We need a six-rotor electric carrier drone for farm work: one airframe that takes our spreaders, samplers and cameras. We sell through farm-machinery dealers, about 200 a year. Dealers do the repairs, so propellers, motors and landing gear must come off with hand tools, and the farmer must swap batteries without any. Cost to build should stay near €3,500 with batteries. We have sheet-metal work, mills and lathes, plastic sheet forming, printers, a paint booth and an electronics bench. Outside firms do moulding, casting, composites, extrusions, springs, foam and circuit boards.

It carries 3 kg and hovers with it for 21 minutes, with a fifth of the charge left. Full thrust should be at least twice the loaded weight. It flies off a trailer bed, so keep it within 2.4 m over the turning propellers. Two people lift it, so no more than 16 kg with batteries and no payload. Payloads hang underneath on four M4 screws on a 100 mm square, are up to 150 mm square and 350 mm tall, and plug in by a screw-locked eight-pole M8 connector. They take 12 V at up to 3 A.

It will see drizzle, spray drift, dust and 40 °C days. It has to survive a firm landing at 1 m/s fully loaded; reckon 700 N on the landing gear. A short circuit in one arm mustn't cut power to the others. The pilot must be able to stop all rotors from a distance even if the flight controller has hung.

## Design

**1. What it must lift**

My mass budget is 12 kg empty, so 15 kg with payload. A metal airframe may take that to an estimated 13.7 kg, so I size everything for 16.7 kg. That is 164 N: 27 N a rotor in hover, and 55 N for twice the weight. Landing puts 700 / 4 = 175 N on each leg.

**2. Rotor circle and batteries**

Propellers of 670 mm sit on a 750 mm radius. Neighbours are 750 mm apart, which leaves 80 mm between discs, and the whole spans 2 × 750 + 670 = 2,170 mm. Filling the 2.4 m would allow 740 mm propellers on an 830 mm radius and save about a tenth of the hover power. It would also lengthen every arm by 80 mm and leave no margin on the trailer. The smaller circle only just reaches the flight time, on an estimated power that leaves out the payload's draw.

Hover takes about 1,600 W. Two 22.2 V, 16 Ah packs hold 710 Wh; four fifths of that lasts 568 / 1,600 = 0.35 h. I wire them in series. In parallel the 138 A peak would double, and so would the demand on the main fuse, the board and the arms' wires.

**3. Arms that stay out of the hover speed**

Strength is easy: 60 N at 475 mm from the tube's root gives 28.5 N m, about 11 MPa in a 60 × 1 mm tube. Vibration decides. Hover turns the rotors at 40 Hz empty and 44 Hz loaded. I estimate 63 Hz for this arm on a rigid root. A 40 × 1.5 mm tube weighs about the same but has 42 % of the bending stiffness; it would ring near 41 Hz, right at hover.

The real hub is softer. I estimate airframe modes up to 34 Hz and from 52 Hz, with hover between them. A tap test must confirm this. Carbon tube would be lighter, but the cost aim decides for 6061 aluminium.

**4. A metal hub inside a plastic skin**

A laminated shell could carry the arms itself, but hand lay-up works against the cost aim. I form the shell in 1.6 mm ASA and put the loads into metal. Each arm slides 90 mm over an aluminium root sleeve, held between two rings 62 mm apart.

One rotor's thrust acts 587 mm from the sleeve's screws, so each ring sees 60 × 587 / 62 = 568 N. Two 3 mm dowels per arm in each ring take it at 40 MPa. Their holes are reamed through ring and sleeve together, which fixes each arm's aim. Six ribs stand the rings on the floor.

**5. Rotor drive**

The propeller bolts straight to the motor's bell; a gearbox would add wear and nothing that I need. The motor kit gives 1.4 N m continuously and 2.2 N m at peak. Hover needs 0.8 N m, and 60 N of thrust needs 1.8 N m at 4,000 rpm. A finished motor would save machining, but I want to set the bearing preload. Two 6902 bearings carry the shaft under a 90 N wave spring. On full packs, at 4,200 rpm, thrust reaches about 66 N, so the pair stays loaded.

The motor sits in a moulded pod with its speed controller below. The turning cover's skirt hangs 4 mm below the pod's rim, so spray runs off while air leaves downward. Seven holes in the pod's floor admit air and drain water.

**6. Legs that spring**

Rigid legs would pass the shock to the hub. Mine are 15 × 1.5 mm tubes that run level under the belly, then lean out to skids 780 mm apart. At the inner edge of the leg mount, 175 N × 309 mm / 196 mm³ gives 276 MPa in bending; the foot's sideways offset of 107 mm adds twist, which makes it up to 288 MPa. That is past the yield of 6061, so the struts are 7075-T6, which yields near 500 MPa. The 120 mm bend strains the outer fibre by 7.5 / 120 = 6 %. T6 breaks at 7 to 11 %, so unless trial bends stay sound, the tubes must be bent soft and then hardened.

Bolted singly to the belly, each leg would pry at its screws with some 55 N m. A central cross joins the struts, so opposite moments cancel there.

The payload's face is 400 mm above the ground. A 350 mm payload leaves 50 mm, and the legs should give about 22 mm in the specified landing. The antennas hang behind the payload and clear its 150 mm square by 12 mm.

**7. Battery bay and water**

The packs lie side by side, 153 × 190 mm, under a 288 mm opening. A sliding latch frees a lid that opens 110°. Straps and plugs come off by hand. A silicone lip seals the lid, foam bungs close both ends of every arm, and the belly has four drains.

**8. Power, faults and stopping**

The packs feed a round distribution board, which carries a 150 A main fuse. Each arm has its own 30 A fuse against 23 A at peak torque, so a short should take out one arm only. Throttle signals pass a gate on the board, with its own 5 V supply. It stays open only while an arming button and the radio receiver both hold it open; the flight controller cannot override either. Arm fuses and gate are specified, but not in the model yet. A regulator bonded to the floor, its heat sink, supplies 12 V, 3 A to the payload over two pairs of 1.5 A poles.

Each arm's two power wires and signal lead run inside the tube. The motor's phase leads are 160 mm long, so they can be plugged in with the motor held beside its pod.

**9. How it is made**

- Shells and lid: formed ASA, routed and painted. At 200 a year a forming tool pays where a large injection mould would not. The halves part at the arms' plane, so they leave the tool straight.
- Pods and tube tees, 1,200 and 1,600 a year: moulded PA6-GF30, with draft and even walls.
- Rings, ribs, floor and motor plates: laser-cut 6061. The tray is bent 5052.
- Sleeves, motor bases, bells and shafts: turned.
- Latch: printed PA12.
- Bought: motor kits, bearings, carbon propellers, speed controllers, packs, radios, hinge, connectors and fasteners.

**10. Assembly and service**

1. Bond floor, lap strips and ribs into the lower shell.
2. Join rings and sleeves on a six-spoke jig, ream and dowel them, and lower them onto the ribs. Bond on the upper shell.
3. Bolt on the landing gear while its epoxy is wet, so that the belly's holes set its geometry.
4. Bond and rivet pods and arms, then fit bungs, controllers and motors.
5. Fit electronics, socket shelf, tray, packs and lid.
6. Test without propellers, then fit covers and propellers.

A motor comes out by its propeller, cover, four plate screws and one plug. The landing gear is one spare on sixteen screws; spares must cure bolted to a plate with the belly's holes.

**11. Check against the brief**

- Span 2.4 m: met, 2,170 mm.
- Payload size, screws and connector: met. 12 V, 3 A: not shown. The ratings just reach it, with none to spare in the regulator or the connector; their derating on a 40 °C day is to be worked out, and their temperatures at 3 A tested.
- 3 kg for 21 minutes: not shown. 568 / 1,600 gives 21.3 minutes, but 568 / 1,636 only 20.8 if the payload draws its 36 W. Hover power is to be measured; larger propellers or packs are the remedy.
- Thrust: 360 / 164 = 2.2 times loaded weight at 44.4 V; what sagging packs leave of it is to be worked out and tested.
- Mass 16 kg: 13.7 kg estimated, over my own budget; to be weighed.
- Landing: struts at up to 288 MPa, against about 500; bonded joints and uneven touchdown to be drop-tested. All 700 N on one skid would give 576 MPa, past yield: that case must be worked out first, and may need thicker struts.
- Rain, dust and 40 °C: to be tested.
- Short in one arm: separate fuses provide for it. That the supply holds up while one blows, and controlled flight on five rotors, are to be tested. The opposite rotor must then nearly idle, which costs yaw control; the control law has to be settled beforehand.
- Remote stop: provided by the receiver's gate input; to be tested with the flight controller hung.
- Tool-free battery swap, and propellers, motors and landing gear off with hand tools: met.
- 200 a year: the processes suit it.
- €3,500: not costed; the parts list must be priced before release. Formed shells and aluminium tubes serve it.

Weak spots: the arms are bonded for good, so a bent one is a factory repair. Dealers are meant to do the repairs, so the buyer must be asked, or the root joint made to unbolt. The rotors cross airframe modes in spin-up and hard climbs, so bells are trimmed to grade G6.3, as the propellers come. The pack plugs carry 110 A continuously, so 138 A is for short peaks only. There is no main contactor; only unplugging the packs isolates everything.

design.py (build123d, millimetres) builds the pieces and their assembly, and ends with product, the parts list, where each made piece names the folder of its shop programs. Part 1 of 3:

FILE: design.py
"""Hexacopter for farm work: a closed airframe with six direct-drive rotors, on two skids."""

import functools
import math

from build123d import *


# ---- Layout. Heights in the body and the pods count from the plane of the arms; the nose points to -Y.
ARMS = 6
ARM_STEP = 360 / ARMS
MOTOR_R = 750
ARM_Z = 494
BLADE_ANGLES = (-73, -30, 23, 86, -25, 32)
LEG_BEARINGS = (30, 150, 210, 330)
BOND = 0.15  # glue line
SHEET = 1.5
M3_CLEAR, M4_CLEAR, M5_CLEAR, M8_CLEAR = 3.4, 4.5, 5.5, 8.4
CLINCH_HOLE = {3: 4.2, 4: 5.4}
TAPPING_D, TAPPING_PILOT, TAPPING_CLEAR = 2.9, 2.3, 3.2
RIVET_D, RIVET_HOLE, ROOT_GRIP, POD_GRIP, TEE_GRIP = 3.2, 3.3, 3.6, 3.3, 3.2  # ISO 15977
DOWEL_PRESS = 0.02  # reamed holes for ISO 2338 pins
LEAD_IN = 0.5

# ---- Shell
SHELL_WALL = 1.6
BODY_R, RIM_R, RIM_Z = 187, 175, 50
BELLY_R, BELLY_Z = 120, -68
BULGE = ((155, -62), (179, -38))
BODY_SLOPES = (0, 24, 66, 90, 117, 128)  # of the side at belly, bulge, waist, rim and above it
SOCKET_END, SOCKET_ROOT, SOCKET_ROOT_R, SOCKET_BLEND = 275, 160, 46, 20
OPENING_R, SEAM, MOUTH_GAP = 144, 0.16, 0.1  # the opening under the lid, and the glue lines between the halves and at the arms
LAP_H, LAP_ANGLE, LAP_T = 14, 22, 1  # strips across the seam of the halves

# ---- Lid, hinge and latch
LID_Z, LID_SKIRT_Z, LID_NOTCH_Y = 51.4, 55, 169
LID_DOME = ((0, 92), (55, 90.5), (92, 86.5), (110, 81.5), (124, 77), (142, 73), (163, 66))
LID_RIM_Z, DRAIN_R, DRAIN_W = 53, 161, 13
GASKET_IN, GASKET_W, GASKET_FOOT, GASKET_H, GASKET_LIP, GASKET_LEAN = 144.5, 5, 0.8, 3.4, 1, 25  # the lip stands 3.4 high when free, and 3 under the lid
COAMING_R, COAMING_T, COAMING_H, COAMING_ANGLE = 147.5, 1, 15.25, 359.9
STAY_X, STAY_TAB, STAY_FOOT, STAY_D, STAY_HOLE = 138, 14, (115, -19), 2, 3
HINGE_Y, HINGE_Z, HINGE_W, HINGE_DEPTH, HINGE_LEAF, KNUCKLE_D, HINGE_PIN = 179, 53, 40, 19, 1.5, 6, 3
LID_OPENS, HINGE_STOP, HINGE_STOP_R = 110, -60, 4.8
RIM_SCREW_Y, RIM_SCREW_X, LEAF_SCREW_X = 164, 15, 5
BACKING_T, BACKING_W, BACKING_D = 5, 42, 12
LATCH_W, LATCH_FACE_Y, LATCH_FACE_TOP, THUMB_W, THUMB_OUT, THUMB_TOP = 44, -177, 58, 6, 3, 63
LATCH_T, LATCH_DEPTH, LATCH_ENDS, LATCH_NECK, LATCH_TRAVEL, LATCH_PLAY = 4, 18, (-34, 28), (24, 2.6), 5, 0.3
LATCH_Y, LATCH_POSTS, LATCH_POST_H, LATCH_RAMP, RAMP_ANGLE, KEEPER_LAND = -157.5, (-28, 17), 6, 3.5, 30, 0.2  # the ramp leans from the vertical
KEEPER_NECK, KEEPER_HEAD, KEEPER_HEAD_T, KEEPER_BORE, KEEPER_SEAT, KEEPER_PASS = 5.5, 11, 1.5, 3.2, 5.8, 12.5
SPRING_D, SPRING_WIRE, SPRING_FITTED, SPRING_FREE, SPRING_COILS = 3.8, 0.45, 17, 21, 13

# ---- Frame inside the shell
RING_Z, RING_OUT, UPPER_RING_IN, LOWER_RING_IN, UPPER_RING_T = 31, 178, 144, 123, 2
FLOOR_R, BELLY_PLATE_T = 118, 1
RIB_FOOT, RIB_POST, RIB_TAB, RIB_SLOT = 104, 166, 8, 1.7
FLOOR_TAB_R, RING_TAB_R = 110, 170.5
TRAY_R, TRAY_SCREW_R, TRAY_SCREW_TURN, SHELF_SCREW_TURN, SHELF_W, SHELF_FRONT = 136, 129.5, 38, 18, 96, 99
FLANGE_W, FLANGE_H, FLANGE_BEND, FLANGE_RELIEF = 130, 18, 2, 2  # the tray's end stops
CABLE_NOTCH_W, CABLE_NOTCH_IN, CABLE_NOTCH_OUT = 20, 118, 142
PAYLOAD_SQUARE, PAYLOAD_POST, POST_FLATS, POST_STUD, POST_THREAD = 100, 25, 7, 8, 10  # four M4
BELLY_DRAINS = [(0, -28), (0, 28), (-100, 0), (100, 0)]  # under the floor's openings

# ---- Arms. On a rigid root an arm with its rotor would ring at 63 Hz. In flight the airframe's modes lie at 34 Hz and below, and at 52 Hz and above,
# and the rotors hover between them, at 40 Hz empty and 44 Hz loaded.
ARM_D, ARM_WALL, ARM_END = 60, 1, 662
SPIGOT_D = 57.6
SLEEVE_START, COLLAR_D, COLLAR_L, SLEEVE_BORE, ROOT_LAP = 154, 65, 18, 53, 90
SLEEVE_D, SLEEVE_WALL, SLEEVE_SCREW, DOWEL_PITCH, DOWEL = 56.6, 0.8, 163, 11, (3, 6)
BUNG_D, BUNG_T, BUNG_SLOT, BUNG_IN = 54.5, 6, (11.5, 4.5), 2
RIVET_IN = 10  # from each end of the tube, underneath

# ---- Pods
POD_R, POD_TOP, POD_BOTTOM, POD_FOOT_R, POD_EDGE, NECK_BLEND = 60, 37, -40, 57.5, 12, 3
POD_WALL, POD_LAP, DRAFT = 1.7, 34, 0.6
POST_R, POST_D, POST_TOP, POST_RIB, INSERT_D, INSERT_L = 49, 8, 6, 1.2, 4, 6
VENT_D, VENT_R, ESC_BOSS_D, ESC_BOSS_TOP = 10, 33, 6, -28
COVER_R, COVER_LIP, COVER_TOP, COVER_FALL, COVER_FLAT, COVER_EDGE, COVER_T = 62, 33, 44, 2, 20, 4, 0.8

# ---- Motor: an outrunner with 36 slots and 42 magnets on two sealed 6902 bearings of clearance C3
PLATE_T, PLATE_R, PLATE_ARM, PLATE_HOLE = 3, 27, 11, 25
BEARING_BORE, BEARING_D, BEARING_W, INNER_RING_D, OUTER_RING_BORE = 15, 28, 7, 19.2, 19.7
SPACER_L, BASE_LIP, BASE_FLANGE_D, BASE_FLANGE_T, BASE_COLLAR_D, MOTOR_PCD = 9.5, 1.5, 48, 7.5, 35, 40
STATOR_BORE, STATOR_D, STATOR_Z, STACK, COIL_OVER, SLOTS = 33, 81, 22, 10, 2.5, 36
MAGNETS, AIR_GAP, ROTOR_BORE, ROTOR_D = 42, 0.5, 86, 88.5
BELL_Z, BELL_PILOT, BELL_FLANGE, BELL_HUB_D, BELL_COLLAR_D = 36, 2, 1.5, 31, 19
BELL_WINDOWS, WINDOW_IN, WINDOW_OUT, SPOKE_W, WINDOW_CORNER = 6, 18.5, 39, 6, 3.5
SHAFT_HEAD_D, SHAFT_HEAD_T, SHAFT_BORE_L, SHAFT_SHORT, END_WASHER_T = 17, 1.5, 18, 0.3, 4
PRESS, RETAINER = 0.035, 0.04  # interference of the shaft in the bell; play of the bonded stator and magnet ring
SHAFT_FIT, SEAT_FIT, SEAT_PLAY = 0.005, 0.01, 0.01  # the bearings' seats: k5 on the shaft, M7 above and H7 below
BEARING_FLOAT, PRELOAD_SPRING = 0.5, (27.6, 24, 2)  # room under the lower bearing, and its wave spring as fitted
STATOR_PIN, STATOR_PIN_R, STATOR_PIN_IN = (2, 16), 19.5, 6

# ---- Propellers: a balanced carbon pair of the 26 inch class
HUB_D, HUB_T, PROP_WASHER_D, PROP_WASHER_T = 32, 7, 31, 2.5
PROP_PCD, PILOT_D, PILOT_L, PILOT_BORE, PILOT_POINT = 23, 10, 12, 6, 1.8  # four M3 round a pilot
TRAILING_LAND = 0.8
BLADE = (  # radius, leading edge, trailing edge, pitch angle, thickness, rise
    (9, 12, -12, 0, 4.5, 0), (24, 13, -13, 1, 4.5, 0), (42, 14, -14, 6, 4.5, 0.5), (62, 17, -19, 13, 4.5, 1), (85, 23, -25, 16, 4.4, 1.5),
    (115, 28, -27, 15, 4.3, 1.5), (150, 32, -26, 13, 4.1, 1), (190, 34, -23, 10.5, 3.7, 1), (230, 33, -19, 8.5, 3.2, 1),
    (270, 29, -14, 7.5, 2.7, 1.5), (300, 23, -9, 6.5, 2.2, 2), (322, 16, -6, 6, 1.8, 2), (335, 9, -4, 6, 1.4, 2))

# ---- Landing gear. A leg springs 41 mm under 320 N before it yields; the four store 26 J, which is 16.7 kg at 1.8 m/s.
TUBE_D, TUBE_WALL, STRUT_WALL, STRUT_BEND = 15, 1, 1.5, 120
SKID_X, SKID_L, SKID_Z, STRUT_Y, BRACE_Z = 390, 726, 13, 102, 260
FOAM_D, FOAM_L, END_RING_D, END_RING_T = 26, 198, 25, 3
SOFT_BORE = 14  # sleeves and rings are stretched over the skid
TEE_D, TEE_L, TEE_BRANCH, TEE_BORE, TEE_FLOOR = 18.6, 30, 26, 15.3, 9.5
PLUG_D, PLUG_HEAD, PLUG_L, PLUG_DRAIN = 17, 2, 10, 5
MOUNT_IN, MOUNT_L, MOUNT_W, MOUNT_FLANGE, MOUNT_BOSS, MOUNT_BORE = 80, 30, 40, 4, 20, 15.2
MOUNT_SCREWS = (20, 29)  # along and across the strut
CROSS_R, CROSS_FLOOR, CROSS_BORE, CROSS_DRILL, CROSS_CORNER = 46, 17, 15.25, 14.5, 3

# ---- Electrics
BOARD_D, BOARD_T, BOARD_POST, BOARD_HOLE_R, BOARD_HOLE = 110, 1.6, 8, 48, 3.2
XT60, XT60_PITCH, XT60_PLUG_L, XT60_NOSE = (17, 15.6, 8.2), 7.2, 12, 7  # AMASS XT60I
XT60_PINS_IN, XT60_PIN, XT60_BLADE_IN, XT60_BLADE = 16.4, 2.7, 12.75, (2, 1)  # holes of an XT60IPW, from its mouth
TERMINAL_HOLE, TERMINAL_PIN, TERMINAL_PIN_L, TERMINAL_GRID, TERMINAL_ROWS = 1.45, 1.13, 3.5, 2.54, 4  # press-fit power terminal
TERMINAL_X, TERMINAL_Y, TERMINAL_W, TERMINAL_H, LUG_T, LUG_L, LUG_BARREL = 10, 16, 10, 8, 1.5, 22, 8  # M5 power terminals
FUSE_PITCH, FUSE_BLADE, FUSE_BODY, WASHER_T = 30, (12, 41, 0.8), (12, 16, 8), 0.5  # MIDI, ISO 8820-5
MR30, MR30_NOSE, MR30_PITCH = (8, 12.2, 5.4), 5, 3.5  # AMASS MR30
SIGNAL_AT, SIGNAL_HEADER, FEED_AT, FEED_HEADER = (-6, -10.5), (18, 4.5, 6), (27, 13), (7.5, 5.8, 7)  # JST PH 8 and XH 2
STOPS_AT, STOP_HEADER = [(21, -15), (21, -6)], (6, 4.5, 6)  # JST PH 2, for the button and the receiver
PACK, PACK_GAP, PACK_Y, PACK_LEAD_Y, PAD_T = (76, 190, 65), 1, -5, 65, 2  # 6 cells, 16 Ah
STRAP_Y, STRAP_W, STRAP_T, PACK_PAD, END_PAD = 52, 20, 1.5, (146, 24), (126, 13)
INLET_X, INLET_Y, INLET, INLET_SCREWS, INLET_UNDER, INLET_PLUG_H, POLE = 25, 110, (26, 13, 12), 34, 16, 15, 6.5
ESC, ESC_LEADS, ESC_LUG_Y, ESC_LUG_T, SPREADER, SPREADER_T = (62, 36, 17), 10, 23, 2, (68, 56), 1.5
CONTROLLER, DATA_LINK, RECEIVER, REGULATOR = (48, 38, 16), (48, 36, 12), (40, 17, 8), (42, 17, 11)
MODULE_Y, STICK_R, RECEIVER_BEARING, REGULATOR_BEARING, MODULE_PAD, STICK_PAD = 82, 78, 150, 30, (38, 30), (36, 15)
CONTROLLER_PORTS, THROTTLE_AT, SUPPLY_AT = [(-14, -10), (0, -10), (14, -10), (-14, 12)], (0, 12), (14, 12)
LINK_PORTS, RECEIVER_PORTS = [(12, 0), (-12, 0), (0, -10)], [(-12, 0), (0, 0)]
REGULATOR_LEADS, PAYLOAD_AT = [(-15, 0), (-6, 0), (3, 0)], (13, 0)  # three potted leads and a socket
LINK_COAX, RECEIVER_COAX, COAX_D = (0, 10), (12, 0), 3.5  # MMCX
PORT, THROTTLE_PORT, POWER_PORT, PORT_PROUD = (7, 4, 3), (11.3, 4, 3), (10, 5.3, 5), 2  # JST GH 4, GH 8 and PA 4
PLUG_GRIP = 0.02  # a side: what a plug is wider than its socket
SATELLITE_D, SATELLITE_H, SATELLITE_HOLE = 50, 14, (102, -34)
GROMMET_HOLE, GROMMET_BORE, GROMMET_D, GROMMET_LIP = 14, 10, 17, 1.5  # passes the satellite unit's plug
ANTENNA_X, ANTENNA_Y, ANTENNA_L, CONTROL_ANTENNA_L, ANTENNA_STUD = 36, 94, 75, 82, 10
BUTTON_L, JACK_L = 16, 13
MAIN_D, ARM_WIRE_D, PHASE_D, LEAD_D = 6, 3.5, 2.5, 2  # 8, 14 and 16 AWG and signal leads

# ---- Sizes that follow
SOCKET_MOUTH = SOCKET_END - MOUTH_GAP
FLOOR_Z = BELLY_Z + SHELL_WALL
FLOOR_TOP = FLOOR_Z + SHEET
BELLY_UNDER = BELLY_Z - BELLY_PLATE_T
BOARD_TOP = FLOOR_Z + BOARD_POST + BOARD_T
TRAY_TOP = -RING_Z + SHEET
UPPER_RING_TOP, LOWER_RING_UNDER = RING_Z + UPPER_RING_T, -RING_Z - SHEET
FLANGE_FACE = PACK[1] / 2 + PAD_T
LAP_R = BODY_R - SHELL_WALL - 0.3
LID_RIM_TOP = LID_RIM_Z + SHEET
LID_RIM_OUT = RIM_R - SHELL_WALL - 0.35
LATCH_Z = LID_RIM_TOP + 0.1
RIM_UNDER = RIM_Z - SHELL_WALL
CATCH_Z = LATCH_Z + LATCH_T + 0.05
SPRING_X = LATCH_POSTS[0] + CLINCH_HOLE[3] / 2
ARM_L = ARM_END - SOCKET_END
SLEEVE_L = SOCKET_END + ROOT_LAP - SLEEVE_START
NECK_X = ARM_END - MOTOR_R
PLATE_TOP = POST_TOP + PLATE_T
BEARING_Z = (PLATE_TOP + BEARING_FLOAT, PLATE_TOP + BEARING_FLOAT + BEARING_W + SPACER_L)
BEARING_TOP = BEARING_Z[1] + BEARING_W
BELL_TOP = COVER_TOP - COVER_T
SHAFT_TOP, SHAFT_END = BELL_TOP - 0.1, BEARING_Z[0] + SHAFT_SHORT
OUTER_SPACER, INNER_SPACER = (BEARING_D - 0.1, PLATE_HOLE), (BELL_COLLAR_D - 1, BEARING_BORE + 0.1)
SPACER_Z, OUTER_SPACER_L = BEARING_Z[0] + BEARING_W, SPACER_L - PRELOAD_SPRING[2]
BRACE_L = 2 * (STRUT_Y - TEE_FLOOR)
ESC_Z = ESC_BOSS_TOP + SPREADER_T
LOOM_Z = ESC_Z + ESC_LEADS
STRUT_Z = ARM_Z + BELLY_UNDER - MOUNT_BOSS / 2
SATELLITE_TOP = LID_DOME[0][1] - SHELL_WALL - PAD_T
PACK_Z = TRAY_TOP + PAD_T
PACKS_W = 2 * PACK[0] + PACK_GAP
UP = (Align.CENTER, Align.CENTER, Align.MIN)
DOWN = (Align.CENTER, Align.CENTER, Align.MAX)
SIDES = (-1, 1)


def polar(r, bearing, across=0):
    a = math.radians(bearing)
    return (r * math.cos(a) - across * math.sin(a), r * math.sin(a) + across * math.cos(a))


def circle_of(r, count, start=0):
    return [polar(r, start + 360 * k / count) for k in range(count)]


def lean(length):
    """What a moulded face leans by over that length."""
    return length * math.tan(math.radians(DRAFT))


ARM_BEARINGS = [ARM_STEP * k for k in range(ARMS)]
RIB_BEARINGS = [b + ARM_STEP / 2 for b in ARM_BEARINGS]
SLEEVE_DOWELS = [SLEEVE_SCREW + i * DOWEL_PITCH / 2 for i in SIDES]
SLEEVE_HOLES = circle_of(SLEEVE_SCREW, ARMS)
DOWEL_HOLES = [polar(r, b) for b in ARM_BEARINGS for r in SLEEVE_DOWELS]
TRAY_HOLES = [polar(TRAY_SCREW_R, b + i * TRAY_SCREW_TURN) for b in (0, 180) for i in SIDES]
SHELF_HOLES = [polar(TRAY_SCREW_R, 90 + i * SHELF_SCREW_TURN) for i in SIDES]
MOUNT_HOLES = [((MOUNT_L + i * MOUNT_SCREWS[0]) / 2, j * MOUNT_SCREWS[1] / 2) for i in SIDES for j in SIDES]
LEG_HOLES = [polar(MOUNT_IN + u, b, v) for b in LEG_BEARINGS for u, v in MOUNT_HOLES]
PAYLOAD_HOLES = [(i * PAYLOAD_SQUARE / 2, j * PAYLOAD_SQUARE / 2) for i in SIDES for j in SIDES]
ANTENNA_HOLES = [(i * ANTENNA_X, ANTENNA_Y) for i in SIDES]
PANEL_HOLES = [(x, -y) for x, y in ANTENNA_HOLES]  # arming button, payload jack
BELLY_HOLES = [(LEG_HOLES + PAYLOAD_HOLES + BELLY_DRAINS, M4_CLEAR), (PANEL_HOLES + ANTENNA_HOLES, M8_CLEAR)]
BOARD_HOLES = circle_of(BOARD_HOLE_R, ARMS, ARM_STEP / 2)
TERMINALS = [(-TERMINAL_X, TERMINAL_Y), (TERMINAL_X, TERMINAL_Y), (TERMINAL_X, TERMINAL_Y - FUSE_PITCH)]  # minus, plus before the fuse, plus after it
HINGE_HOLES = [(i * RIM_SCREW_X, RIM_SCREW_Y) for i in SIDES]
KEEPER_AT = (0, LATCH_Y)
BACKING_HOLES = [(i * RIM_SCREW_X, 0) for i in (-1, 0, 1)]
STAY_HEADS, STAY_FEET = ([(i * x, y) for i in SIDES] for x, y in ((STAY_X, 0), STAY_FOOT))
LEAF_HOLES = [(i * LEAF_SCREW_X, RIM_SCREW_Y) for i in SIDES]
LATCH_HOLES = [(x, LATCH_Y) for x in LATCH_POSTS]
INLETS = [(i * INLET_X, INLET_Y) for i in SIDES]
INLET_HOLES = [(x + j * INLET_SCREWS / 2, y) for x, y in INLETS for j in SIDES]
POST_HOLES = circle_of(POST_R, 4, 45)
MOTOR_HOLES = circle_of(MOTOR_PCD / 2, 4)
STATOR_PIN_AT = polar(STATOR_PIN_R, 45)
PROP_HOLES = circle_of(PROP_PCD / 2, 4, 45)
ESC_HOLES = [(0, i * ESC_LUG_Y) for i in SIDES]
LID_NOTCHES = [(-HINGE_W / 2 - 1, HINGE_W / 2 + 1, 1), (-LATCH_W / 2 - LATCH_TRAVEL - 1, LATCH_W / 2 + 1, -1)]  # from x, to x, rear or front
LID_NOTCH_CORNER = 2


def section(*corners):
    """A face through these corners."""
    with BuildSketch() as sketch:
        with BuildLine():
            Polyline(*corners, close=True)
        make_face()
    return sketch.sketch


def turned(*corners):
    """A body of revolution about Z, from corners (radius, height)."""
    with BuildPart() as body:
        with BuildSketch(Plane.XZ):
            add(section(*corners))
        revolve(axis=Axis.Z)
    return body.part


def holes(*groups):
    """Circles for a sketch, from groups of (places, diameter)."""
    with BuildSketch() as sketch:
        for places, d in groups:
            with Locations(*places):
                Circle(d / 2)
    return sketch.sketch


def tube(d, bore, length):
    with BuildPart() as body:
        with BuildSketch():
            Circle(d / 2)
            Circle(bore / 2, mode=Mode.SUBTRACT)
        extrude(amount=length)
    return body.part


# ================================================================ shell

def inset_line(line, inset, count):
    """The line that runs beside a spline, so far to its left."""
    if not inset:
        return line
    spots = [line @ (k / count) + (line % (k / count)).rotate(Axis.Z, 90) * inset for k in range(count + 1)]
    return Edge.make_spline(spots, [line % 0, line % 1])


def body_section(inset=0):
    """Half of the body's section, from the belly to above the rim."""
    spots = ((BELLY_R, BELLY_Z), *BULGE, (BODY_R, 0), (RIM_R, RIM_Z), (RIM_R - 14, RIM_Z + 22))
    side = inset_line(Edge.make_spline([Vector(p) for p in spots], [Vector(polar(1, a)) for a in BODY_SLOPES]), inset, 24)
    with BuildSketch() as sketch:
        with BuildLine():
            add(side)
            Polyline(side @ 1, (0, (side @ 1).Y), (0, (side @ 0).Y), side @ 0)
        make_face()
    return sketch.sketch


@functools.cache
def hull(inset=0):
    """The body with its six flared sockets, solid; with an inset, the room inside it."""
    with BuildPart() as socket:
        with BuildSketch():
            with BuildLine():
                flare = TangentArc((SOCKET_MOUTH, ARM_D / 2 - inset), (SOCKET_ROOT, SOCKET_ROOT_R - inset), tangent=(-1, 0))
                Polyline(flare @ 1, (SOCKET_ROOT, 0), (SOCKET_MOUTH, 0), flare @ 0)
            make_face()
        revolve(axis=Axis.X)
    with BuildPart() as body:
        with BuildSketch(Plane.XZ):
            add(body_section(inset))
        revolve(axis=Axis.Z)
        with PolarLocations(0, ARMS):
            add(socket.part.rotate(Axis.X, -90))
        roots = [e for e in body.edges().filter_by(GeomType.BSPLINE) if all(abs((e @ t).Z) < SOCKET_ROOT_R for t in (0, 0.5, 1))]
        fillet(roots, SOCKET_BLEND + inset)
        split(bisect_by=Plane.XY.offset(RIM_Z - inset), keep=Keep.BOTTOM)
    return body.part


@functools.cache
def whole_shell():
    return hull() - hull(SHELL_WALL)


def make_upper_shell():
    with BuildPart() as shell:
        add(whole_shell())
        split(bisect_by=Plane.XY.offset(SEAM / 2), keep=Keep.TOP)
        with BuildSketch(Plane.XY.offset(RIM_Z)):
            Circle(OPENING_R)
            add(holes((HINGE_HOLES, M3_CLEAR), ([KEEPER_AT], KEEPER_SEAT)))
        extrude(amount=SHELL_WALL + 1, both=True, mode=Mode.SUBTRACT)
    return shell.part


def make_lower_shell():
    with BuildPart() as shell:
        add(whole_shell())
        split(bisect_by=Plane.XY.offset(-SEAM / 2), keep=Keep.BOTTOM)
        with BuildSketch(Plane.XY.offset(BELLY_Z)):
            add(holes(*BELLY_HOLES))
        extrude(amount=SHELL_WALL + 1, both=True, mode=Mode.SUBTRACT)
    return shell.part


def make_lap_strip():
    with BuildPart() as strip:
        with BuildSketch(Plane.XZ):
            with Locations((LAP_R - LAP_T / 2, 0)):
                Rectangle(LAP_T, LAP_H)
        revolve(axis=Axis.Z, revolution_arc=LAP_ANGLE)
    return strip.part


# ================================================================ lid, hinge and latch

def lid_dome(inset=0):
    spots = (*LID_DOME, (RIM_R - 0.3, LID_SKIRT_Z))
    top = inset_line(Edge.make_spline([Vector(p) for p in spots], [Vector(1, 0), Vector(0.2, -1).normalized()]), -inset, 24)
    with BuildPart() as dome:
        with BuildSketch(Plane.XZ):
            with BuildLine():
                add(top)
                Polyline(top @ 1, (RIM_R - inset, LID_Z), (0, LID_Z), top @ 0)
            make_face()
        revolve(axis=Axis.Z)
    return dome.part


def make_lid():
    with BuildPart() as lid:
        add(lid_dome())
        add(lid_dome(SHELL_WALL), mode=Mode.SUBTRACT)
        for start, end, side in LID_NOTCHES:
            with BuildSketch(Plane.XY.offset(RIM_Z)):
                with Locations(((start + end) / 2, side * (LID_NOTCH_Y + 10))):
                    RectangleRounded(end - start, 20, LID_NOTCH_CORNER)
            extrude(amount=20, mode=Mode.SUBTRACT)
    return lid.part


def make_lid_rim():
    """Bonded inside the lid. Hinge and latch lie outside the gasket, and water that enters by their notches leaves by the slots."""
    with BuildPart() as rim:
        with BuildSketch():
            Circle(LID_RIM_OUT)
            Circle(OPENING_R, mode=Mode.SUBTRACT)
            with PolarLocations(OPENING_R, len(STAY_HEADS)):
                SlotCenterToCenter(2 * (OPENING_R - STAY_X), STAY_TAB)
            add(holes((LEAF_HOLES + LATCH_HOLES, CLINCH_HOLE[3]), (HINGE_HOLES, 7), ([KEEPER_AT], KEEPER_PASS), (STAY_HEADS, STAY_HOLE)), mode=Mode.SUBTRACT)
            for middle in range(15, 360, 30):
                if middle % 180 not in (75, 105):
                    SlotArc(Edge.make_circle(DRAIN_R, start_angle=middle - 10, end_angle=middle + 10), DRAIN_W, mode=Mode.SUBTRACT)
        extrude(amount=SHEET)
    return rim.part


def make_coaming():
    """A rolled strip, butted. One props the shell's rim under the gasket; the other closes the lid over it."""
    with BuildPart() as strip:
        with BuildSketch(Plane.XZ):
            with Locations((COAMING_R, 0)):
                Rectangle(COAMING_T, COAMING_H, align=(Align.MAX, Align.MIN))
        revolve(axis=Axis.Z, revolution_arc=COAMING_ANGLE)
    return strip.part


def make_gasket():
    """A lip that leans outward, so that water presses it shut. All round it pushes on the lid with 11 N."""
    root, lean_by = GASKET_LIP / math.sin(math.radians(GASKET_LEAN)), (GASKET_H - GASKET_FOOT) / math.tan(math.radians(GASKET_LEAN))
    tip = (GASKET_IN + lean_by, GASKET_H)
    return turned((GASKET_IN, 0), (GASKET_IN + GASKET_W, 0), (GASKET_IN + GASKET_W, GASKET_FOOT), (GASKET_IN + root, GASKET_FOOT),
                  tuple(a + b for a, b in zip(tip, polar(GASKET_LIP, GASKET_LEAN - 90))), tip, (GASKET_IN, GASKET_FOOT))


def hinge_sector(start, end):
    return section((0, 0), *(polar(HINGE_STOP_R, a) for a in (start, (start + end) / 2, end)))


def make_hinge_base():
    """The fixed half of a stop hinge, with its pin along X."""
    with BuildPart() as hinge:
        with Locations((0, -HINGE_DEPTH / 2, RIM_Z - HINGE_Z)):
            Box(HINGE_W, HINGE_DEPTH, HINGE_LEAF, align=UP)
        with BuildSketch(Plane.YZ):
            Circle(KNUCKLE_D / 2)
            add(hinge_sector(HINGE_STOP - 40, HINGE_STOP))
        extrude(amount=HINGE_W / 2, both=True)
        with BuildSketch(Plane.YZ):
            Circle(KNUCKLE_D / 2 + 0.2)
            with Locations((-HINGE_DEPTH / 2 - 1, 0)):
                Rectangle(HINGE_DEPTH, KNUCKLE_D)
            Circle(HINGE_PIN / 2, mode=Mode.SUBTRACT)
        extrude(amount=HINGE_W / 4, both=True, mode=Mode.SUBTRACT)
        with Locations(*[(x, y - HINGE_Y) for x, y in HINGE_HOLES]):
            Hole(M3_CLEAR / 2)
    return hinge.part


def make_hinge_leaf():
    width = HINGE_W / 2 - 0.2
    with BuildPart() as hinge:
        with Locations((0, -HINGE_DEPTH / 2, LID_RIM_TOP - HINGE_Z)):
            Box(width, HINGE_DEPTH, HINGE_LEAF, align=UP)
        with BuildSketch(Plane.YZ):
            Circle(KNUCKLE_D / 2)
            add(hinge_sector(HINGE_STOP + LID_OPENS, HINGE_STOP + LID_OPENS + 40))
        extrude(amount=width / 2, both=True)
        Cylinder(HINGE_PIN / 2 + 0.03, HINGE_W, rotation=(0, 90, 0), mode=Mode.SUBTRACT)
        with Locations(*[(x, y - HINGE_Y) for x, y in LEAF_HOLES]):
            Hole(M3_CLEAR / 2)
    return hinge.part


def make_backing_plate():
    """Under the shell's rim, tapped M3: the outer holes serve the hinge, the middle one the keeper."""
    with BuildPart() as plate:
        with BuildSketch():
            RectangleRounded(BACKING_W, BACKING_D, 2)
            add(holes((BACKING_HOLES, 3)), mode=Mode.SUBTRACT)
        extrude(amount=BACKING_T)
    return plate.part


def keeper_profile():
    neck, head, top = KEEPER_NECK / 2, KEEPER_HEAD / 2, CATCH_Z + KEEPER_HEAD_T
    cone = (KEEPER_HEAD_T - KEEPER_LAND) * math.tan(math.radians(RAMP_ANGLE))
    return [(neck - 0.3, RIM_UNDER), (neck, RIM_UNDER + 0.3), (neck, CATCH_Z), (head, CATCH_Z), (head, CATCH_Z + KEEPER_LAND), (head - cone, top)]


def make_keeper():
    """A headed post, screwed down on the backing plate; the latch slides under its head."""
    return turned((KEEPER_BORE / 2, RIM_UNDER), *keeper_profile(), (KEEPER_BORE / 2, CATCH_Z + KEEPER_HEAD_T))


def make_latch():
    """Lies between the keeper's head and the lid's rim, and slides to the left to free the lid; its ramp lets the lid be pushed shut."""
    post, (left, right) = CLINCH_HOLE[3], LATCH_ENDS
    catch, clear = -KEEPER_NECK / 2 - 0.5, KEEPER_PASS / 2 + LATCH_TRAVEL
    with BuildPart() as latch:
        with BuildSketch(Plane.XY.offset(LATCH_Z)):
            with Locations(((left + right) / 2, LATCH_Y)):
                RectangleRounded(right - left, LATCH_DEPTH, 6)
            with Locations((LATCH_POSTS[0] - post / 2 - LATCH_PLAY, LATCH_Y)):  # spring window
                Rectangle(LATCH_PLAY + post + SPRING_FITTED, post + 2 * LATCH_PLAY, align=(Align.MIN, Align.CENTER), mode=Mode.SUBTRACT)
            with Locations((LATCH_POSTS[1] - post / 2, LATCH_Y)):  # guide slot, whose ends are the stops
                Rectangle(post + LATCH_TRAVEL, post + 2 * LATCH_PLAY, align=(Align.MIN, Align.CENTER), mode=Mode.SUBTRACT)
        extrude(amount=LATCH_T)
        with BuildSketch(Plane.XZ.offset(-LATCH_Y)):  # the keeper's window, with the ramp
            add(section((catch - LATCH_RAMP * math.tan(math.radians(RAMP_ANGLE)), LATCH_Z), (clear, LATCH_Z), (clear, CATCH_Z), (catch, CATCH_Z), (catch, LATCH_Z + LATCH_RAMP)))
        extrude(amount=KEEPER_PASS / 2, both=True, mode=Mode.SUBTRACT)
        with Locations((0, LATCH_Y - LATCH_DEPTH / 2, LATCH_Z)):
            Box(LATCH_NECK[0], 6, LATCH_NECK[1], align=(Align.CENTER, Align.MAX, Align.MIN))
        back, apron = -LID_NOTCH_Y - 0.5, -LID_RIM_OUT - 1
        with BuildSketch(Plane.YZ):  # face
            add(section((LATCH_FACE_Y, LID_Z), (apron, LID_Z), (apron, LATCH_Z), (back, LATCH_Z), (back, LATCH_FACE_TOP + 2), (LATCH_FACE_Y + 2, LATCH_FACE_TOP), (LATCH_FACE_Y, LATCH_FACE_TOP - 3)))
        extrude(amount=LATCH_W / 2, both=True)
        with BuildSketch(Plane.YZ.offset(LATCH_W / 2)) as thumb:
            add(section((LATCH_FACE_Y - THUMB_OUT, LID_Z), (apron, LID_Z), (apron, LATCH_Z), (back, LATCH_Z), (back, THUMB_TOP), (LATCH_FACE_Y - THUMB_OUT, THUMB_TOP)))
            fillet(thumb.vertices().group_by(Axis.X)[0], 3)
        extrude(amount=-THUMB_W)
    return latch.part


def make_latch_cover():
    with BuildPart() as cover:
        with BuildSketch():
            with Locations((sum(LATCH_POSTS) / 2, LATCH_Y)):
                SlotCenterToCenter(LATCH_POSTS[1] - LATCH_POSTS[0], LATCH_DEPTH - 1)
            add(holes((LATCH_HOLES, M3_CLEAR), ([KEEPER_AT], KEEPER_PASS)), mode=Mode.SUBTRACT)
        extrude(amount=BELLY_PLATE_T)
    return cover.part


def make_latch_spring():
    return tube(SPRING_D, SPRING_D - 2 * SPRING_WIRE, SPRING_FITTED)


# ================================================================ frame

def make_rib():
    """Drawn flat, with X as the radius and Y as the height: it stands on the floor and carries both rings."""
    ledge = LOWER_RING_UNDER
    with BuildPart() as rib:
        with BuildSketch():
            add(section((RIB_FOOT, FLOOR_TOP), (FLOOR_R + 1, FLOOR_TOP), (FLOOR_R + 1, BELLY_Z), (LAP_R - LAP_T - BOND, BELLY_Z), (LAP_R - LAP_T - BOND, RING_Z),
                        (RIB_POST + BOND, RING_Z), (RIB_POST + BOND, ledge), (LOWER_RING_IN + 1, ledge)))
            add(body_section(SHELL_WALL + BOND), mode=Mode.INTERSECT)
            with Locations((FLOOR_TAB_R, FLOOR_TOP), (RING_TAB_R, RING_Z)):
                Rectangle(RIB_TAB, 2 * (SHEET - 0.2))
            with Locations((RIB_POST + 8, 13), (RIB_POST + 8, -13)):
                RectangleRounded(7, 18, 3, mode=Mode.SUBTRACT)
            with Locations((LOWER_RING_IN + 16, ledge - 14)):
                RectangleRounded(28, 15, 5, mode=Mode.SUBTRACT)
        extrude(amount=SHEET)
    return rib.part


def sleeve_seats():
    """At each arm a screw holds the ring on the sleeve's flat; two dowels, in holes that are reamed through both, keep the sleeve's aim and bear its shear."""
    return holes((SLEEVE_HOLES, M3_CLEAR), (DOWEL_HOLES, DOWEL[0] - DOWEL_PRESS))


def make_upper_ring():
    with BuildPart() as ring:
        with BuildSketch():
            Circle(RING_OUT)
            Circle(UPPER_RING_IN, mode=Mode.SUBTRACT)
            add(sleeve_seats(), mode=Mode.SUBTRACT)
            with PolarLocations(RING_TAB_R, ARMS, ARM_STEP / 2):
                Rectangle(RIB_TAB + 0.3, RIB_SLOT, mode=Mode.SUBTRACT)
        extrude(amount=UPPER_RING_T)
    return ring.part


def make_lower_ring():
    """Ties the sleeves from below and carries the tray and the sockets' shelf."""
    with BuildPart() as ring:
        with BuildSketch():
            Circle(RING_OUT)
            Circle(LOWER_RING_IN, mode=Mode.SUBTRACT)
            add([sleeve_seats(), holes((TRAY_HOLES + SHELF_HOLES, CLINCH_HOLE[3]))], mode=Mode.SUBTRACT)
            with PolarLocations(RING_OUT, ARMS, ARM_STEP / 2):
                Rectangle(2 * (RING_OUT - RIB_POST), RIB_SLOT, mode=Mode.SUBTRACT)
            with PolarLocations(CABLE_NOTCH_IN, ARMS):
                RectangleRounded(2 * (CABLE_NOTCH_OUT - CABLE_NOTCH_IN), CABLE_NOTCH_W, 6, mode=Mode.SUBTRACT)
        extrude(amount=SHEET)
    return ring.part


def make_floor():
    with BuildPart() as floor:
        with BuildSketch():
            Circle(FLOOR_R)
            Circle(BOARD_HOLE_R - 10, mode=Mode.SUBTRACT)
            add(holes((LEG_HOLES + PAYLOAD_HOLES, CLINCH_HOLE[4]), (BOARD_HOLES, CLINCH_HOLE[3]), *BELLY_HOLES[1:]), mode=Mode.SUBTRACT)
            with PolarLocations(FLOOR_TAB_R, ARMS, ARM_STEP / 2):
                Rectangle(RIB_TAB + 0.3, RIB_SLOT, mode=Mode.SUBTRACT)
            with PolarLocations(STICK_R, ARMS):
                SlotOverall(62, 16, mode=Mode.SUBTRACT)
        extrude(amount=SHEET)
    return floor.part


def make_belly_plate():
    """Carries the legs' mounts and the payload's posts; four holes drain and vent the bay."""
    with BuildPart() as plate:
        with BuildSketch():
            Circle(FLOOR_R)
            add(holes(*BELLY_HOLES), mode=Mode.SUBTRACT)
        extrude(amount=BELLY_PLATE_T)
    return plate.part


def make_payload_post():
    """The four reach below the struts; their ends are the payload's face, four M4 on a square of 100."""
    with BuildPart() as post:
        with BuildSketch():
            RegularPolygon(POST_FLATS / 2, 6, major_radius=False)
        extrude(amount=-PAYLOAD_POST)
        Cylinder(2, POST_STUD, align=UP)
        with Locations((0, 0, -PAYLOAD_POST)):
            Cylinder(2, POST_THREAD, align=UP, mode=Mode.SUBTRACT)
    return post.part


def tray_outline():
    """What stays flat, from one bend to the other."""
    flat = FLANGE_FACE - FLANGE_BEND
    with BuildSketch() as outline:
        Circle(TRAY_R)
        with Locations((0, PACK_Y)):
            Rectangle(2 * TRAY_R + 2, 2 * (flat - FLANGE_RELIEF), mode=Mode.INTERSECT)
        fillet([v for v in outline.vertices() if abs(v.Y) > 1], 4)
        add(holes((TRAY_HOLES, M3_CLEAR), ([SATELLITE_HOLE], GROMMET_HOLE), (STAY_FEET, STAY_HOLE)), mode=Mode.SUBTRACT)
        with PolarLocations(TRAY_R, 2):
            RectangleRounded(2 * (TRAY_R - CABLE_NOTCH_IN), CABLE_NOTCH_W, 6, mode=Mode.SUBTRACT)
        with Locations((0, PACK_Y)):
            Rectangle(FLANGE_W, 2 * flat)
            with GridLocations(PACKS_W + STRAP_T, 2 * STRAP_Y, 2, 2):
                RectangleRounded(4, STRAP_W + 3, 1, mode=Mode.SUBTRACT)
            with GridLocations(20, 0, 7, 1):
                SlotOverall(72, 12, rotation=90, mode=Mode.SUBTRACT)
            with GridLocations(20, 152, 7, 2):
                SlotOverall(20, 12, rotation=90, mode=Mode.SUBTRACT)
            with Locations(*[(i * x, y) for i in SIDES for x, y in ((84, 0), (102, 14))]):
                SlotOverall(52, 10, rotation=90, mode=Mode.SUBTRACT)
    return outline.sketch


def make_tray():
    """Its padded flanges stop the packs fore and aft. No power lead is fast to it, so it lifts out."""
    flat, heel = FLANGE_FACE - FLANGE_BEND, SHEET + FLANGE_BEND
    with BuildPart() as tray:
        with BuildSketch():
            add(tray_outline())
        extrude(amount=SHEET)
        with BuildSketch(Plane.YZ.shift_origin((0, PACK_Y, 0))):
            with Locations((flat, heel)):
                Circle(heel)
                Circle(FLANGE_BEND, mode=Mode.SUBTRACT)
                Rectangle(2 * heel, 2 * heel, align=(Align.MIN, Align.MAX), mode=Mode.INTERSECT)
            with Locations((FLANGE_FACE, heel)):
                Rectangle(SHEET, FLANGE_H - FLANGE_BEND, align=(Align.MIN, Align.MIN))
            mirror(about=Plane.YZ)
        extrude(amount=FLANGE_W / 2, both=True)
    return tray.part


def make_socket_shelf():
    """Holds the packs' sockets behind the tray, and goes in with their leads and lugs as one harness."""
    with BuildPart() as shelf:
        with BuildSketch() as outline:
            Circle(TRAY_R)
            with Locations((0, SHELF_FRONT)):
                Rectangle(SHELF_W, TRAY_R, align=(Align.CENTER, Align.MIN), mode=Mode.INTERSECT)
            fillet([v for v in outline.vertices() if abs(v.X) > 1], 3)
            add(holes((SHELF_HOLES, M3_CLEAR), (INLET_HOLES, CLINCH_HOLE[3])), mode=Mode.SUBTRACT)
            with Locations(*INLETS):
                Rectangle(INLET[0] - 1.5, INLET[1] - 1.5, mode=Mode.SUBTRACT)
        extrude(amount=SHEET)
    return shelf.part


def pad(size):
    with BuildPart() as foam:
        with BuildSketch():
            RectangleRounded(*size, 3)
        extrude(amount=PAD_T)
    return foam.part


def make_pack_pad():
    return pad(PACK_PAD)


def make_end_pad():
    return pad(END_PAD)


def make_module_pad():
    return pad(MODULE_PAD)


def make_stick_pad():
    return pad(STICK_PAD)


# ================================================================ arms and pods

def sleeve_profile():
    mouth = SOCKET_END - SLEEVE_START
    thin = mouth + 2 * RIVET_IN
    bore, outer = SPIGOT_D / 2 - SLEEVE_WALL, SPIGOT_D / 2
    outside = [(SLEEVE_BORE / 2 + LEAD_IN, 0), (COLLAR_D / 2, 0), (COLLAR_D / 2, COLLAR_L), (SLEEVE_D / 2, COLLAR_L + 2), (SLEEVE_D / 2, mouth), (outer, mouth + 2),
               (outer, SLEEVE_L - 1), (outer - 0.25, SLEEVE_L)]
    return outside, [(bore, SLEEVE_L), (bore, thin + 2), (SLEEVE_BORE / 2, thin), (SLEEVE_BORE / 2, LEAD_IN)]


def make_root_sleeve():
    """Along Z from its inner end; +X is down in the aircraft. The flats of its collar are dowelled and screwed to both rings."""
    outside, inside = sleeve_profile()
    with BuildPart() as sleeve:
        add(turned(*outside, *inside))
        with Locations(*[(i * (RING_Z + 2), 0, 0) for i in SIDES]):
            Box(4, COLLAR_D, COLLAR_L + 2, align=UP, mode=Mode.SUBTRACT)
        with BuildSketch(Plane.YZ):
            add(holes(([(0, SLEEVE_SCREW - SLEEVE_START)], 3), ([(0, r - SLEEVE_START) for r in SLEEVE_DOWELS], DOWEL[0] - DOWEL_PRESS)))
        extrude(amount=COLLAR_D, both=True, mode=Mode.SUBTRACT)
        with BuildSketch(Plane.YZ):
            add(holes(([(0, SOCKET_END - SLEEVE_START + RIVET_IN)], RIVET_HOLE)))
        extrude(amount=COLLAR_D, mode=Mode.SUBTRACT)
    return sleeve.part


def make_arm_tube():
    with BuildPart() as arm:
        add(tube(ARM_D, ARM_D - 2 * ARM_WALL, ARM_L))
        with BuildSketch(Plane.YZ):
            add(holes(([(0, RIVET_IN), (0, ARM_L - RIVET_IN)], RIVET_HOLE)))
        extrude(amount=ARM_D, mode=Mode.SUBTRACT)
    return arm.part


def make_arm_bung():
    """Closed-cell foam, one at each end of an arm: it keeps spray out, and holds the loom off bore and rivets. The slit that lets the loom in is not drawn"""
    with BuildPart() as bung:
        with BuildSketch():
            Circle(BUNG_D / 2)
            with Locations((-LOOM_Z, 0)):
                SlotOverall(*BUNG_SLOT, rotation=90, mode=Mode.SUBTRACT)
        extrude(amount=BUNG_T)
    return bung.part


def pod_cup(inset=0):
    """The barrelled cup, solid; with an inset, the room inside it, which widens toward the rim."""
    floor = POD_BOTTOM + inset
    waist, rim = (POD_R - inset - lean(POD_TOP), POD_R - inset) if inset else (POD_R, POD_R - lean(POD_TOP))
    with BuildPart() as cup:
        with BuildSketch(Plane.XZ):
            with BuildLine():
                side = TangentArc((waist, 0), (POD_FOOT_R - inset, floor), tangent=(-lean(1), -1))
                Polyline(side @ 0, (rim, POD_TOP), (0, POD_TOP), (0, floor), side @ 1)
            make_face()
        revolve(axis=Axis.Z)
        fillet(cup.edges().filter_by(GeomType.CIRCLE).sort_by(Axis.Z)[0], POD_EDGE - inset)
    return cup.part


def pod_outside():
    with BuildPart() as pod:
        add(pod_cup())
        with BuildSketch(Plane.YZ.offset(NECK_X).rotated((90, 0, 0))):
            Circle(ARM_D / 2)
        extrude(amount=-NECK_X - POD_R / 2)
        fillet(pod.edges(Select.NEW), NECK_BLEND)
        with BuildSketch(Plane.YZ.offset(NECK_X)):
            Circle(SPIGOT_D / 2)
        extrude(amount=-POD_LAP)
        chamfer(pod.edges().sort_by(Axis.X)[0], LEAD_IN)
    return pod.part


def neck_room():
    length, mouth = POD_LAP - NECK_X - POD_R + 12, SPIGOT_D / 2 - POD_WALL
    with BuildPart() as room:
        with Locations(Plane.YZ.offset(NECK_X - POD_LAP)):
            Cone(mouth, mouth - lean(length), length, align=UP, rotation=(0, 0, 90))
    return room.part


def pod_posts():
    """Four posts for the motor plate, tied to the wall, and two bosses for the speed controller."""
    height, boss = POST_TOP - POD_BOTTOM, ESC_BOSS_TOP - POD_BOTTOM
    with BuildPart() as posts:
        with Locations((0, 0, POD_BOTTOM)):
            with Locations(*POST_HOLES):
                Cone(POST_D / 2 + lean(height), POST_D / 2, height, align=UP)
            with Locations(*ESC_HOLES):
                Cone(ESC_BOSS_D / 2 + lean(boss), ESC_BOSS_D / 2, boss, align=UP)
        with BuildPart(mode=Mode.PRIVATE) as tie:
            with BuildSketch(Plane.YZ.offset(POST_R)):
                foot = POST_RIB / 2 + lean(height)
                add(section((-foot, POD_BOTTOM), (foot, POD_BOTTOM), (POST_RIB / 2, POST_TOP - 2), (-POST_RIB / 2, POST_TOP - 2)))
            extrude(amount=POD_R - POST_R)
        with PolarLocations(0, 4, 45):
            add(tie.part)
    return posts.part


def pod_pins(side):
    """The holes that are open upward (side 1), or downward (side -1)."""
    seat = POST_TOP - INSERT_L - 1.5
    with BuildPart() as pins:
        if side > 0:
            with Locations(*[(*p, seat) for p in POST_HOLES]):
                Cylinder(INSERT_D / 2, POST_TOP - seat, align=UP)
            with Locations(*[(*p, ESC_BOSS_TOP) for p in ESC_HOLES]):
                Cylinder(TAPPING_PILOT / 2, ESC_BOSS_TOP - POD_BOTTOM - POD_WALL, align=DOWN)
        else:
            with Locations((0, 0, POD_BOTTOM)):
                with Locations(*POST_HOLES):
                    Cone(INSERT_D / 2 + 0.3 + lean(seat - POD_BOTTOM), INSERT_D / 2 + 0.3, seat - POD_BOTTOM, align=UP)
                with Locations((0, 0), *circle_of(VENT_R, 6)):  # air inlets and drains
                    Cone(VENT_D / 2, VENT_D / 2 - 0.1, POD_WALL, align=UP)
    return pins.part


def pod_room():
    return pod_cup(POD_WALL) - pod_posts()


def make_pod():
    """About the motor's axis, with its neck toward -X."""
    with BuildPart() as pod:
        add(pod_outside())
        add(neck_room() - pod_cup(POD_WALL), mode=Mode.SUBTRACT)
        add(pod_room(), mode=Mode.SUBTRACT)
        add([pod_pins(1), pod_pins(-1)], mode=Mode.SUBTRACT)
        with Locations((NECK_X - RIVET_IN, 0, 0)):
            Cylinder(RIVET_HOLE / 2, ARM_D, align=DOWN, mode=Mode.SUBTRACT)
    return pod.part


def make_spreader():
    with BuildPart() as plate:
        with BuildSketch():
            RectangleRounded(*SPREADER, 12)
            add(holes((ESC_HOLES, TAPPING_CLEAR)), mode=Mode.SUBTRACT)
        extrude(amount=SPREADER_T)
    return plate.part


def make_motor_plate():
    """Its middle hole is smaller than the lower bearing, and keeps it in the base."""
    with BuildPart() as plate:
        with BuildSketch() as outline:
            Circle(PLATE_R)
            for turn in (45, 135):
                SlotCenterToCenter(2 * POST_R, PLATE_ARM, rotation=turn)
            fillet([v for v in outline.vertices() if abs(math.hypot(v.X, v.Y) - PLATE_R) < 0.01 and min(abs(v.X), abs(v.Y)) > 1], 8)
            add(holes(([(0, 0)], PLATE_HOLE), (MOTOR_HOLES, M4_CLEAR), (POST_HOLES, M3_CLEAR)), mode=Mode.SUBTRACT)
        extrude(amount=PLATE_T)
    return plate.part


# ================================================================ motor

def base_profile():
    seat, top, flange = (STATOR_BORE - RETAINER) / 2, BEARING_TOP + BASE_LIP, PLATE_TOP + BASE_FLANGE_T
    tight, bore = (BEARING_D - SEAT_FIT) / 2, (BEARING_D + SEAT_PLAY) / 2
    inside = [(PLATE_HOLE / 2, top), (PLATE_HOLE / 2, BEARING_TOP), (tight, BEARING_TOP), (tight, BEARING_Z[1]), (bore, BEARING_Z[1] - LEAD_IN),
              (bore, PLATE_TOP + LEAD_IN), (bore + LEAD_IN, PLATE_TOP)]
    outside = [(BASE_FLANGE_D / 2 - LEAD_IN, PLATE_TOP), (BASE_FLANGE_D / 2, PLATE_TOP + LEAD_IN), (BASE_FLANGE_D / 2, flange), (BASE_COLLAR_D / 2, flange),
               (BASE_COLLAR_D / 2, STATOR_Z), (seat, STATOR_Z), (seat, top - LEAD_IN), (seat - LEAD_IN, top)]
    return inside, outside


def make_motor_base():
    """The upper 6902 is pressed against the lip and bears the thrust; the lower one slides, and a wave spring preloads the pair with more than the thrust. Four M4 on a circle of 40."""
    inside, outside = base_profile()
    with BuildPart() as base:
        add(turned(*inside, *outside))
        with Locations(*MOTOR_HOLES):
            Hole(2)
        with Locations(STATOR_PIN_AT):
            Hole((STATOR_PIN[0] - DOWEL_PRESS) / 2)
    return base.part


def make_outer_spacer():
    return tube(*OUTER_SPACER, OUTER_SPACER_L)


def make_preload_spring():
    return tube(*PRELOAD_SPRING)


def make_inner_spacer():
    return tube(*INNER_SPACER, SPACER_L)

def bell_profile():
    pilot, step, top = (ROTOR_BORE - RETAINER) / 2, BELL_Z + BELL_PILOT, BELL_Z + BELL_PILOT + BELL_FLANGE
    bore, sink = (BEARING_BORE + SHAFT_FIT - PRESS) / 2, BELL_TOP - SHAFT_HEAD_T - 0.1
    under = [(BELL_COLLAR_D / 2, BEARING_TOP), (BELL_COLLAR_D / 2, BELL_Z), (pilot - LEAD_IN, BELL_Z), (pilot, BELL_Z + LEAD_IN), (pilot, step), (ROTOR_D / 2, step)]
    over = [(ROTOR_D / 2, top), (BELL_HUB_D / 2, top), (BELL_HUB_D / 2, BELL_TOP)]
    inside = [(SHAFT_HEAD_D / 2 + 0.1, BELL_TOP), (SHAFT_HEAD_D / 2 + 0.1, sink), (bore + LEAD_IN, sink), (bore, sink - LEAD_IN), (bore, BEARING_TOP)]
    return under, over, inside


def between_spokes(inner, outer, count, spoke, corner):
    """One opening between two spokes, on +X."""
    half = 180 / count
    with BuildSketch() as window:
        Circle(outer)
        Circle(inner, mode=Mode.SUBTRACT)
        apex = spoke / 2 / math.sin(math.radians(half))
        add(section((apex, 0), polar(2 * outer, -half, spoke / 2), polar(2 * outer, half, -spoke / 2)), mode=Mode.INTERSECT)
        fillet(window.vertices(), corner)
    return window.sketch


def bell_window():
    return between_spokes(WINDOW_IN, WINDOW_OUT, BELL_WINDOWS, SPOKE_W, WINDOW_CORNER)


def make_bell():
    with BuildPart() as bell:
        add(turned(*(corner for part in bell_profile() for corner in part)))
        with BuildSketch(Plane.XY.offset(BEARING_TOP)):
            with PolarLocations(0, BELL_WINDOWS):
                add(bell_window())
            add(holes((PROP_HOLES, 3)))
        extrude(amount=BELL_TOP - BEARING_TOP, mode=Mode.SUBTRACT)
    return bell.part


def make_shaft():
    """Its head holds the bell against the thrust; the bore centres the propeller; tapped M5 below."""
    r, head, under = (BEARING_BORE + SHAFT_FIT) / 2, SHAFT_HEAD_D / 2, SHAFT_TOP - SHAFT_HEAD_T
    floor = SHAFT_TOP - SHAFT_BORE_L
    return turned((2.5, SHAFT_END), (r - LEAD_IN, SHAFT_END), (r, SHAFT_END + LEAD_IN), (r, under), (head, under), (head, SHAFT_TOP),
                  (PILOT_D / 2 + LEAD_IN, SHAFT_TOP), (PILOT_D / 2, SHAFT_TOP - LEAD_IN), (PILOT_D / 2, floor), (2.5, floor - 1.5))


def make_end_washer():
    """Bridges the shaft's end and clamps the inner rings; its screw is tightened to 3.5 N m."""
    return tube(BELL_COLLAR_D, M5_CLEAR, END_WASHER_T)


def cover_line(inset=0):
    """The outside of the motor cover's section, from the middle to the lip; with an inset, its inside."""
    top, r = COVER_TOP - inset, COVER_R - inset
    with BuildLine() as line:
        FilletPolyline((PILOT_D / 2, top), (COVER_FLAT, top), (r, top - COVER_FALL * (r - COVER_FLAT) / (COVER_R - COVER_FLAT)), (r, COVER_LIP), radius=COVER_EDGE - inset)
    return line.wire()


def make_motor_cover():
    """Turns with the bell; its skirt hangs 4 below the pod's rim, so that spray runs off and cooling air leaves downward."""
    with BuildPart() as cover:
        with BuildSketch(Plane.XZ):
            with BuildLine():
                add([cover_line(), cover_line(COVER_T)])
                Line((PILOT_D / 2, BELL_TOP), (PILOT_D / 2, COVER_TOP))
                Line((COVER_R - COVER_T, COVER_LIP), (COVER_R, COVER_LIP))
            make_face()
        revolve(axis=Axis.Z)
        with Locations(*PROP_HOLES):
            Hole(M3_CLEAR / 2)
    return cover.part


def make_stator():
    top = STATOR_Z + STACK
    with BuildPart() as stator:
        with BuildSketch(Plane.XY.offset(STATOR_Z)):
            Circle(30)
            with PolarLocations(35, SLOTS):  # teeth
                Rectangle(10.4, 2.6)
            with PolarLocations(STATOR_D / 2 - 0.7, SLOTS):  # pole shoes
                Rectangle(1.2, 5.4)
            add(holes(([(0, 0)], STATOR_BORE), (circle_of(22.8, 12), 8), ([STATOR_PIN_AT], STATOR_PIN[0] + 0.1)), mode=Mode.SUBTRACT)
        extrude(amount=STACK)
        with BuildPart(mode=Mode.PRIVATE) as coil:
            with BuildSketch(Plane.YZ.offset(30.5)):
                with Locations((0, (STATOR_Z + top) / 2)):
                    SlotOverall(STACK + 2 * COIL_OVER, 5, rotation=90)
            extrude(amount=8)
        with PolarLocations(0, SLOTS):
            add(coil.part)
    return stator.part


def make_magnet_ring():
    foot, face = STATOR_Z - 1.5, STATOR_D / 2 + AIR_GAP
    with BuildPart() as ring:
        with Locations((0, 0, foot)):
            add(tube(ROTOR_D, ROTOR_BORE, BELL_Z + BELL_PILOT - foot))
        with BuildSketch(Plane.XY.offset(STATOR_Z - 0.5)):
            with PolarLocations(face, MAGNETS):
                Rectangle(ROTOR_BORE / 2 + 0.1 - face, 5, align=(Align.MIN, Align.CENTER))
        extrude(amount=STACK + 1)
    return ring.part


def make_inner_ring():
    return tube(INNER_RING_D, BEARING_BORE, BEARING_W)


def make_outer_ring():
    return tube(BEARING_D, OUTER_RING_BORE, BEARING_W)


# ================================================================ propellers

def blade_section(row, hand):
    radius, lead, trail, pitch, thick, rise = row
    upper = max(0.5, min(0.8, radius / 100))  # share of the thickness above the chord: the oval root turns into an aerofoil
    spots = []
    for k in range(17):
        turn = math.pi * k / 8
        along = (1 + math.cos(turn)) / 2
        fullness = abs(math.sin(turn)) * (1 - 3 * (upper - 0.5) * (along - 0.3))
        share = upper if k < 8 else upper - 1
        y = lead + (trail - lead) * along
        z = share * (thick - 0.4 * TRAILING_LAND) * fullness + math.copysign(TRAILING_LAND / 2, share) * along
        spots.append(Vector(radius, hand * y, rise + z + y * math.tan(math.radians(pitch))))
    return Face(Wire([Edge.make_spline(spots, parameters=list(range(17))), Edge.make_line(spots[-1], spots[0])]))


def propeller_blank(hand):
    """Both blades on the hub; hand 1 turns anticlockwise, seen from above."""
    with BuildPart() as blade:
        loft([blade_section(row, hand) for row in BLADE])
    with BuildPart() as propeller:
        add(turned((0, -HUB_T / 2), (HUB_D / 2 - 0.2, -HUB_T / 2), (HUB_D / 2, -0.5), (HUB_D / 2, 0.5), (HUB_D / 2 - 0.2, HUB_T / 2), (0, HUB_T / 2)))
        with PolarLocations(0, 2):
            add(blade.part)
    return propeller.part


def propeller(hand):
    with BuildPart() as piece:
        add(propeller_blank(hand))
        Hole(PILOT_D / 2)
        with Locations(*PROP_HOLES):
            Hole(M3_CLEAR / 2)
    return piece.part


def make_anticlockwise_propeller():
    return propeller(1)


def make_clockwise_propeller():
    return propeller(-1)


def prop_washer_profile():
    r, pilot = PROP_WASHER_D / 2, (PILOT_D - 0.06) / 2
    return [(pilot - LEAD_IN, -PILOT_L), (pilot, LEAD_IN - PILOT_L), (pilot, 0), (r, 0), (r, PROP_WASHER_T - 0.8), (r - 0.8, PROP_WASHER_T)]


def make_prop_washer():
    """Clamps the hub; its pilot centres propeller and cover in the shaft, and its closed top keeps rain and spray out of the shaft's bore."""
    with BuildPart() as washer:
        add(turned((PILOT_BORE / 2, -PILOT_L), *prop_washer_profile(), (0, PROP_WASHER_T), (0, 0), (PILOT_BORE / 2, -PILOT_POINT)))
        with Locations(*PROP_HOLES):
            Hole(M3_CLEAR / 2)
    return washer.part


# ================================================================ landing gear

def leg_points(bearing):
    """A strut's inner end, its knee and its foot on the skid's axis."""
    x, y = polar(1, bearing)
    knee = STRUT_Y / abs(y)
    return Vector(CROSS_FLOOR * x, CROSS_FLOOR * y, STRUT_Z), Vector(knee * x, knee * y, STRUT_Z), Vector(math.copysign(SKID_X, x), knee * y, SKID_Z)


def strut_sizes():
    """From the inner end to the knee, from the knee to the lower end, and the angle between them."""
    start, knee, foot = leg_points(LEG_BEARINGS[0])
    return (knee - start).length, (foot - knee).length - TEE_FLOOR, (knee - start).get_angle(foot - knee)


def make_strut():
    level, slope, angle = strut_sizes()
    with BuildPart() as strut:
        with BuildLine():
            FilletPolyline((0, 0), (level, 0), Vector(level, 0) + Vector(polar(slope, angle)), radius=STRUT_BEND)
        with BuildSketch(Plane.YZ):
            Circle(TUBE_D / 2)
            Circle(TUBE_D / 2 - STRUT_WALL, mode=Mode.SUBTRACT)
        sweep()
    return strut.part


def make_skid():
    """A rivet through each hole places and clocks a tee."""
    with BuildPart() as skid:
        add(tube(TUBE_D, TUBE_D - 2 * TUBE_WALL, SKID_L))
        with BuildSketch(Plane.YZ):
            add(holes(([(0, SKID_L / 2 + i * STRUT_Y) for i in SIDES], RIVET_HOLE)))
        extrude(amount=TUBE_D, mode=Mode.SUBTRACT)
    return skid.part


def make_brace():
    return tube(TUBE_D, TUBE_D - 2 * TUBE_WALL, BRACE_L)
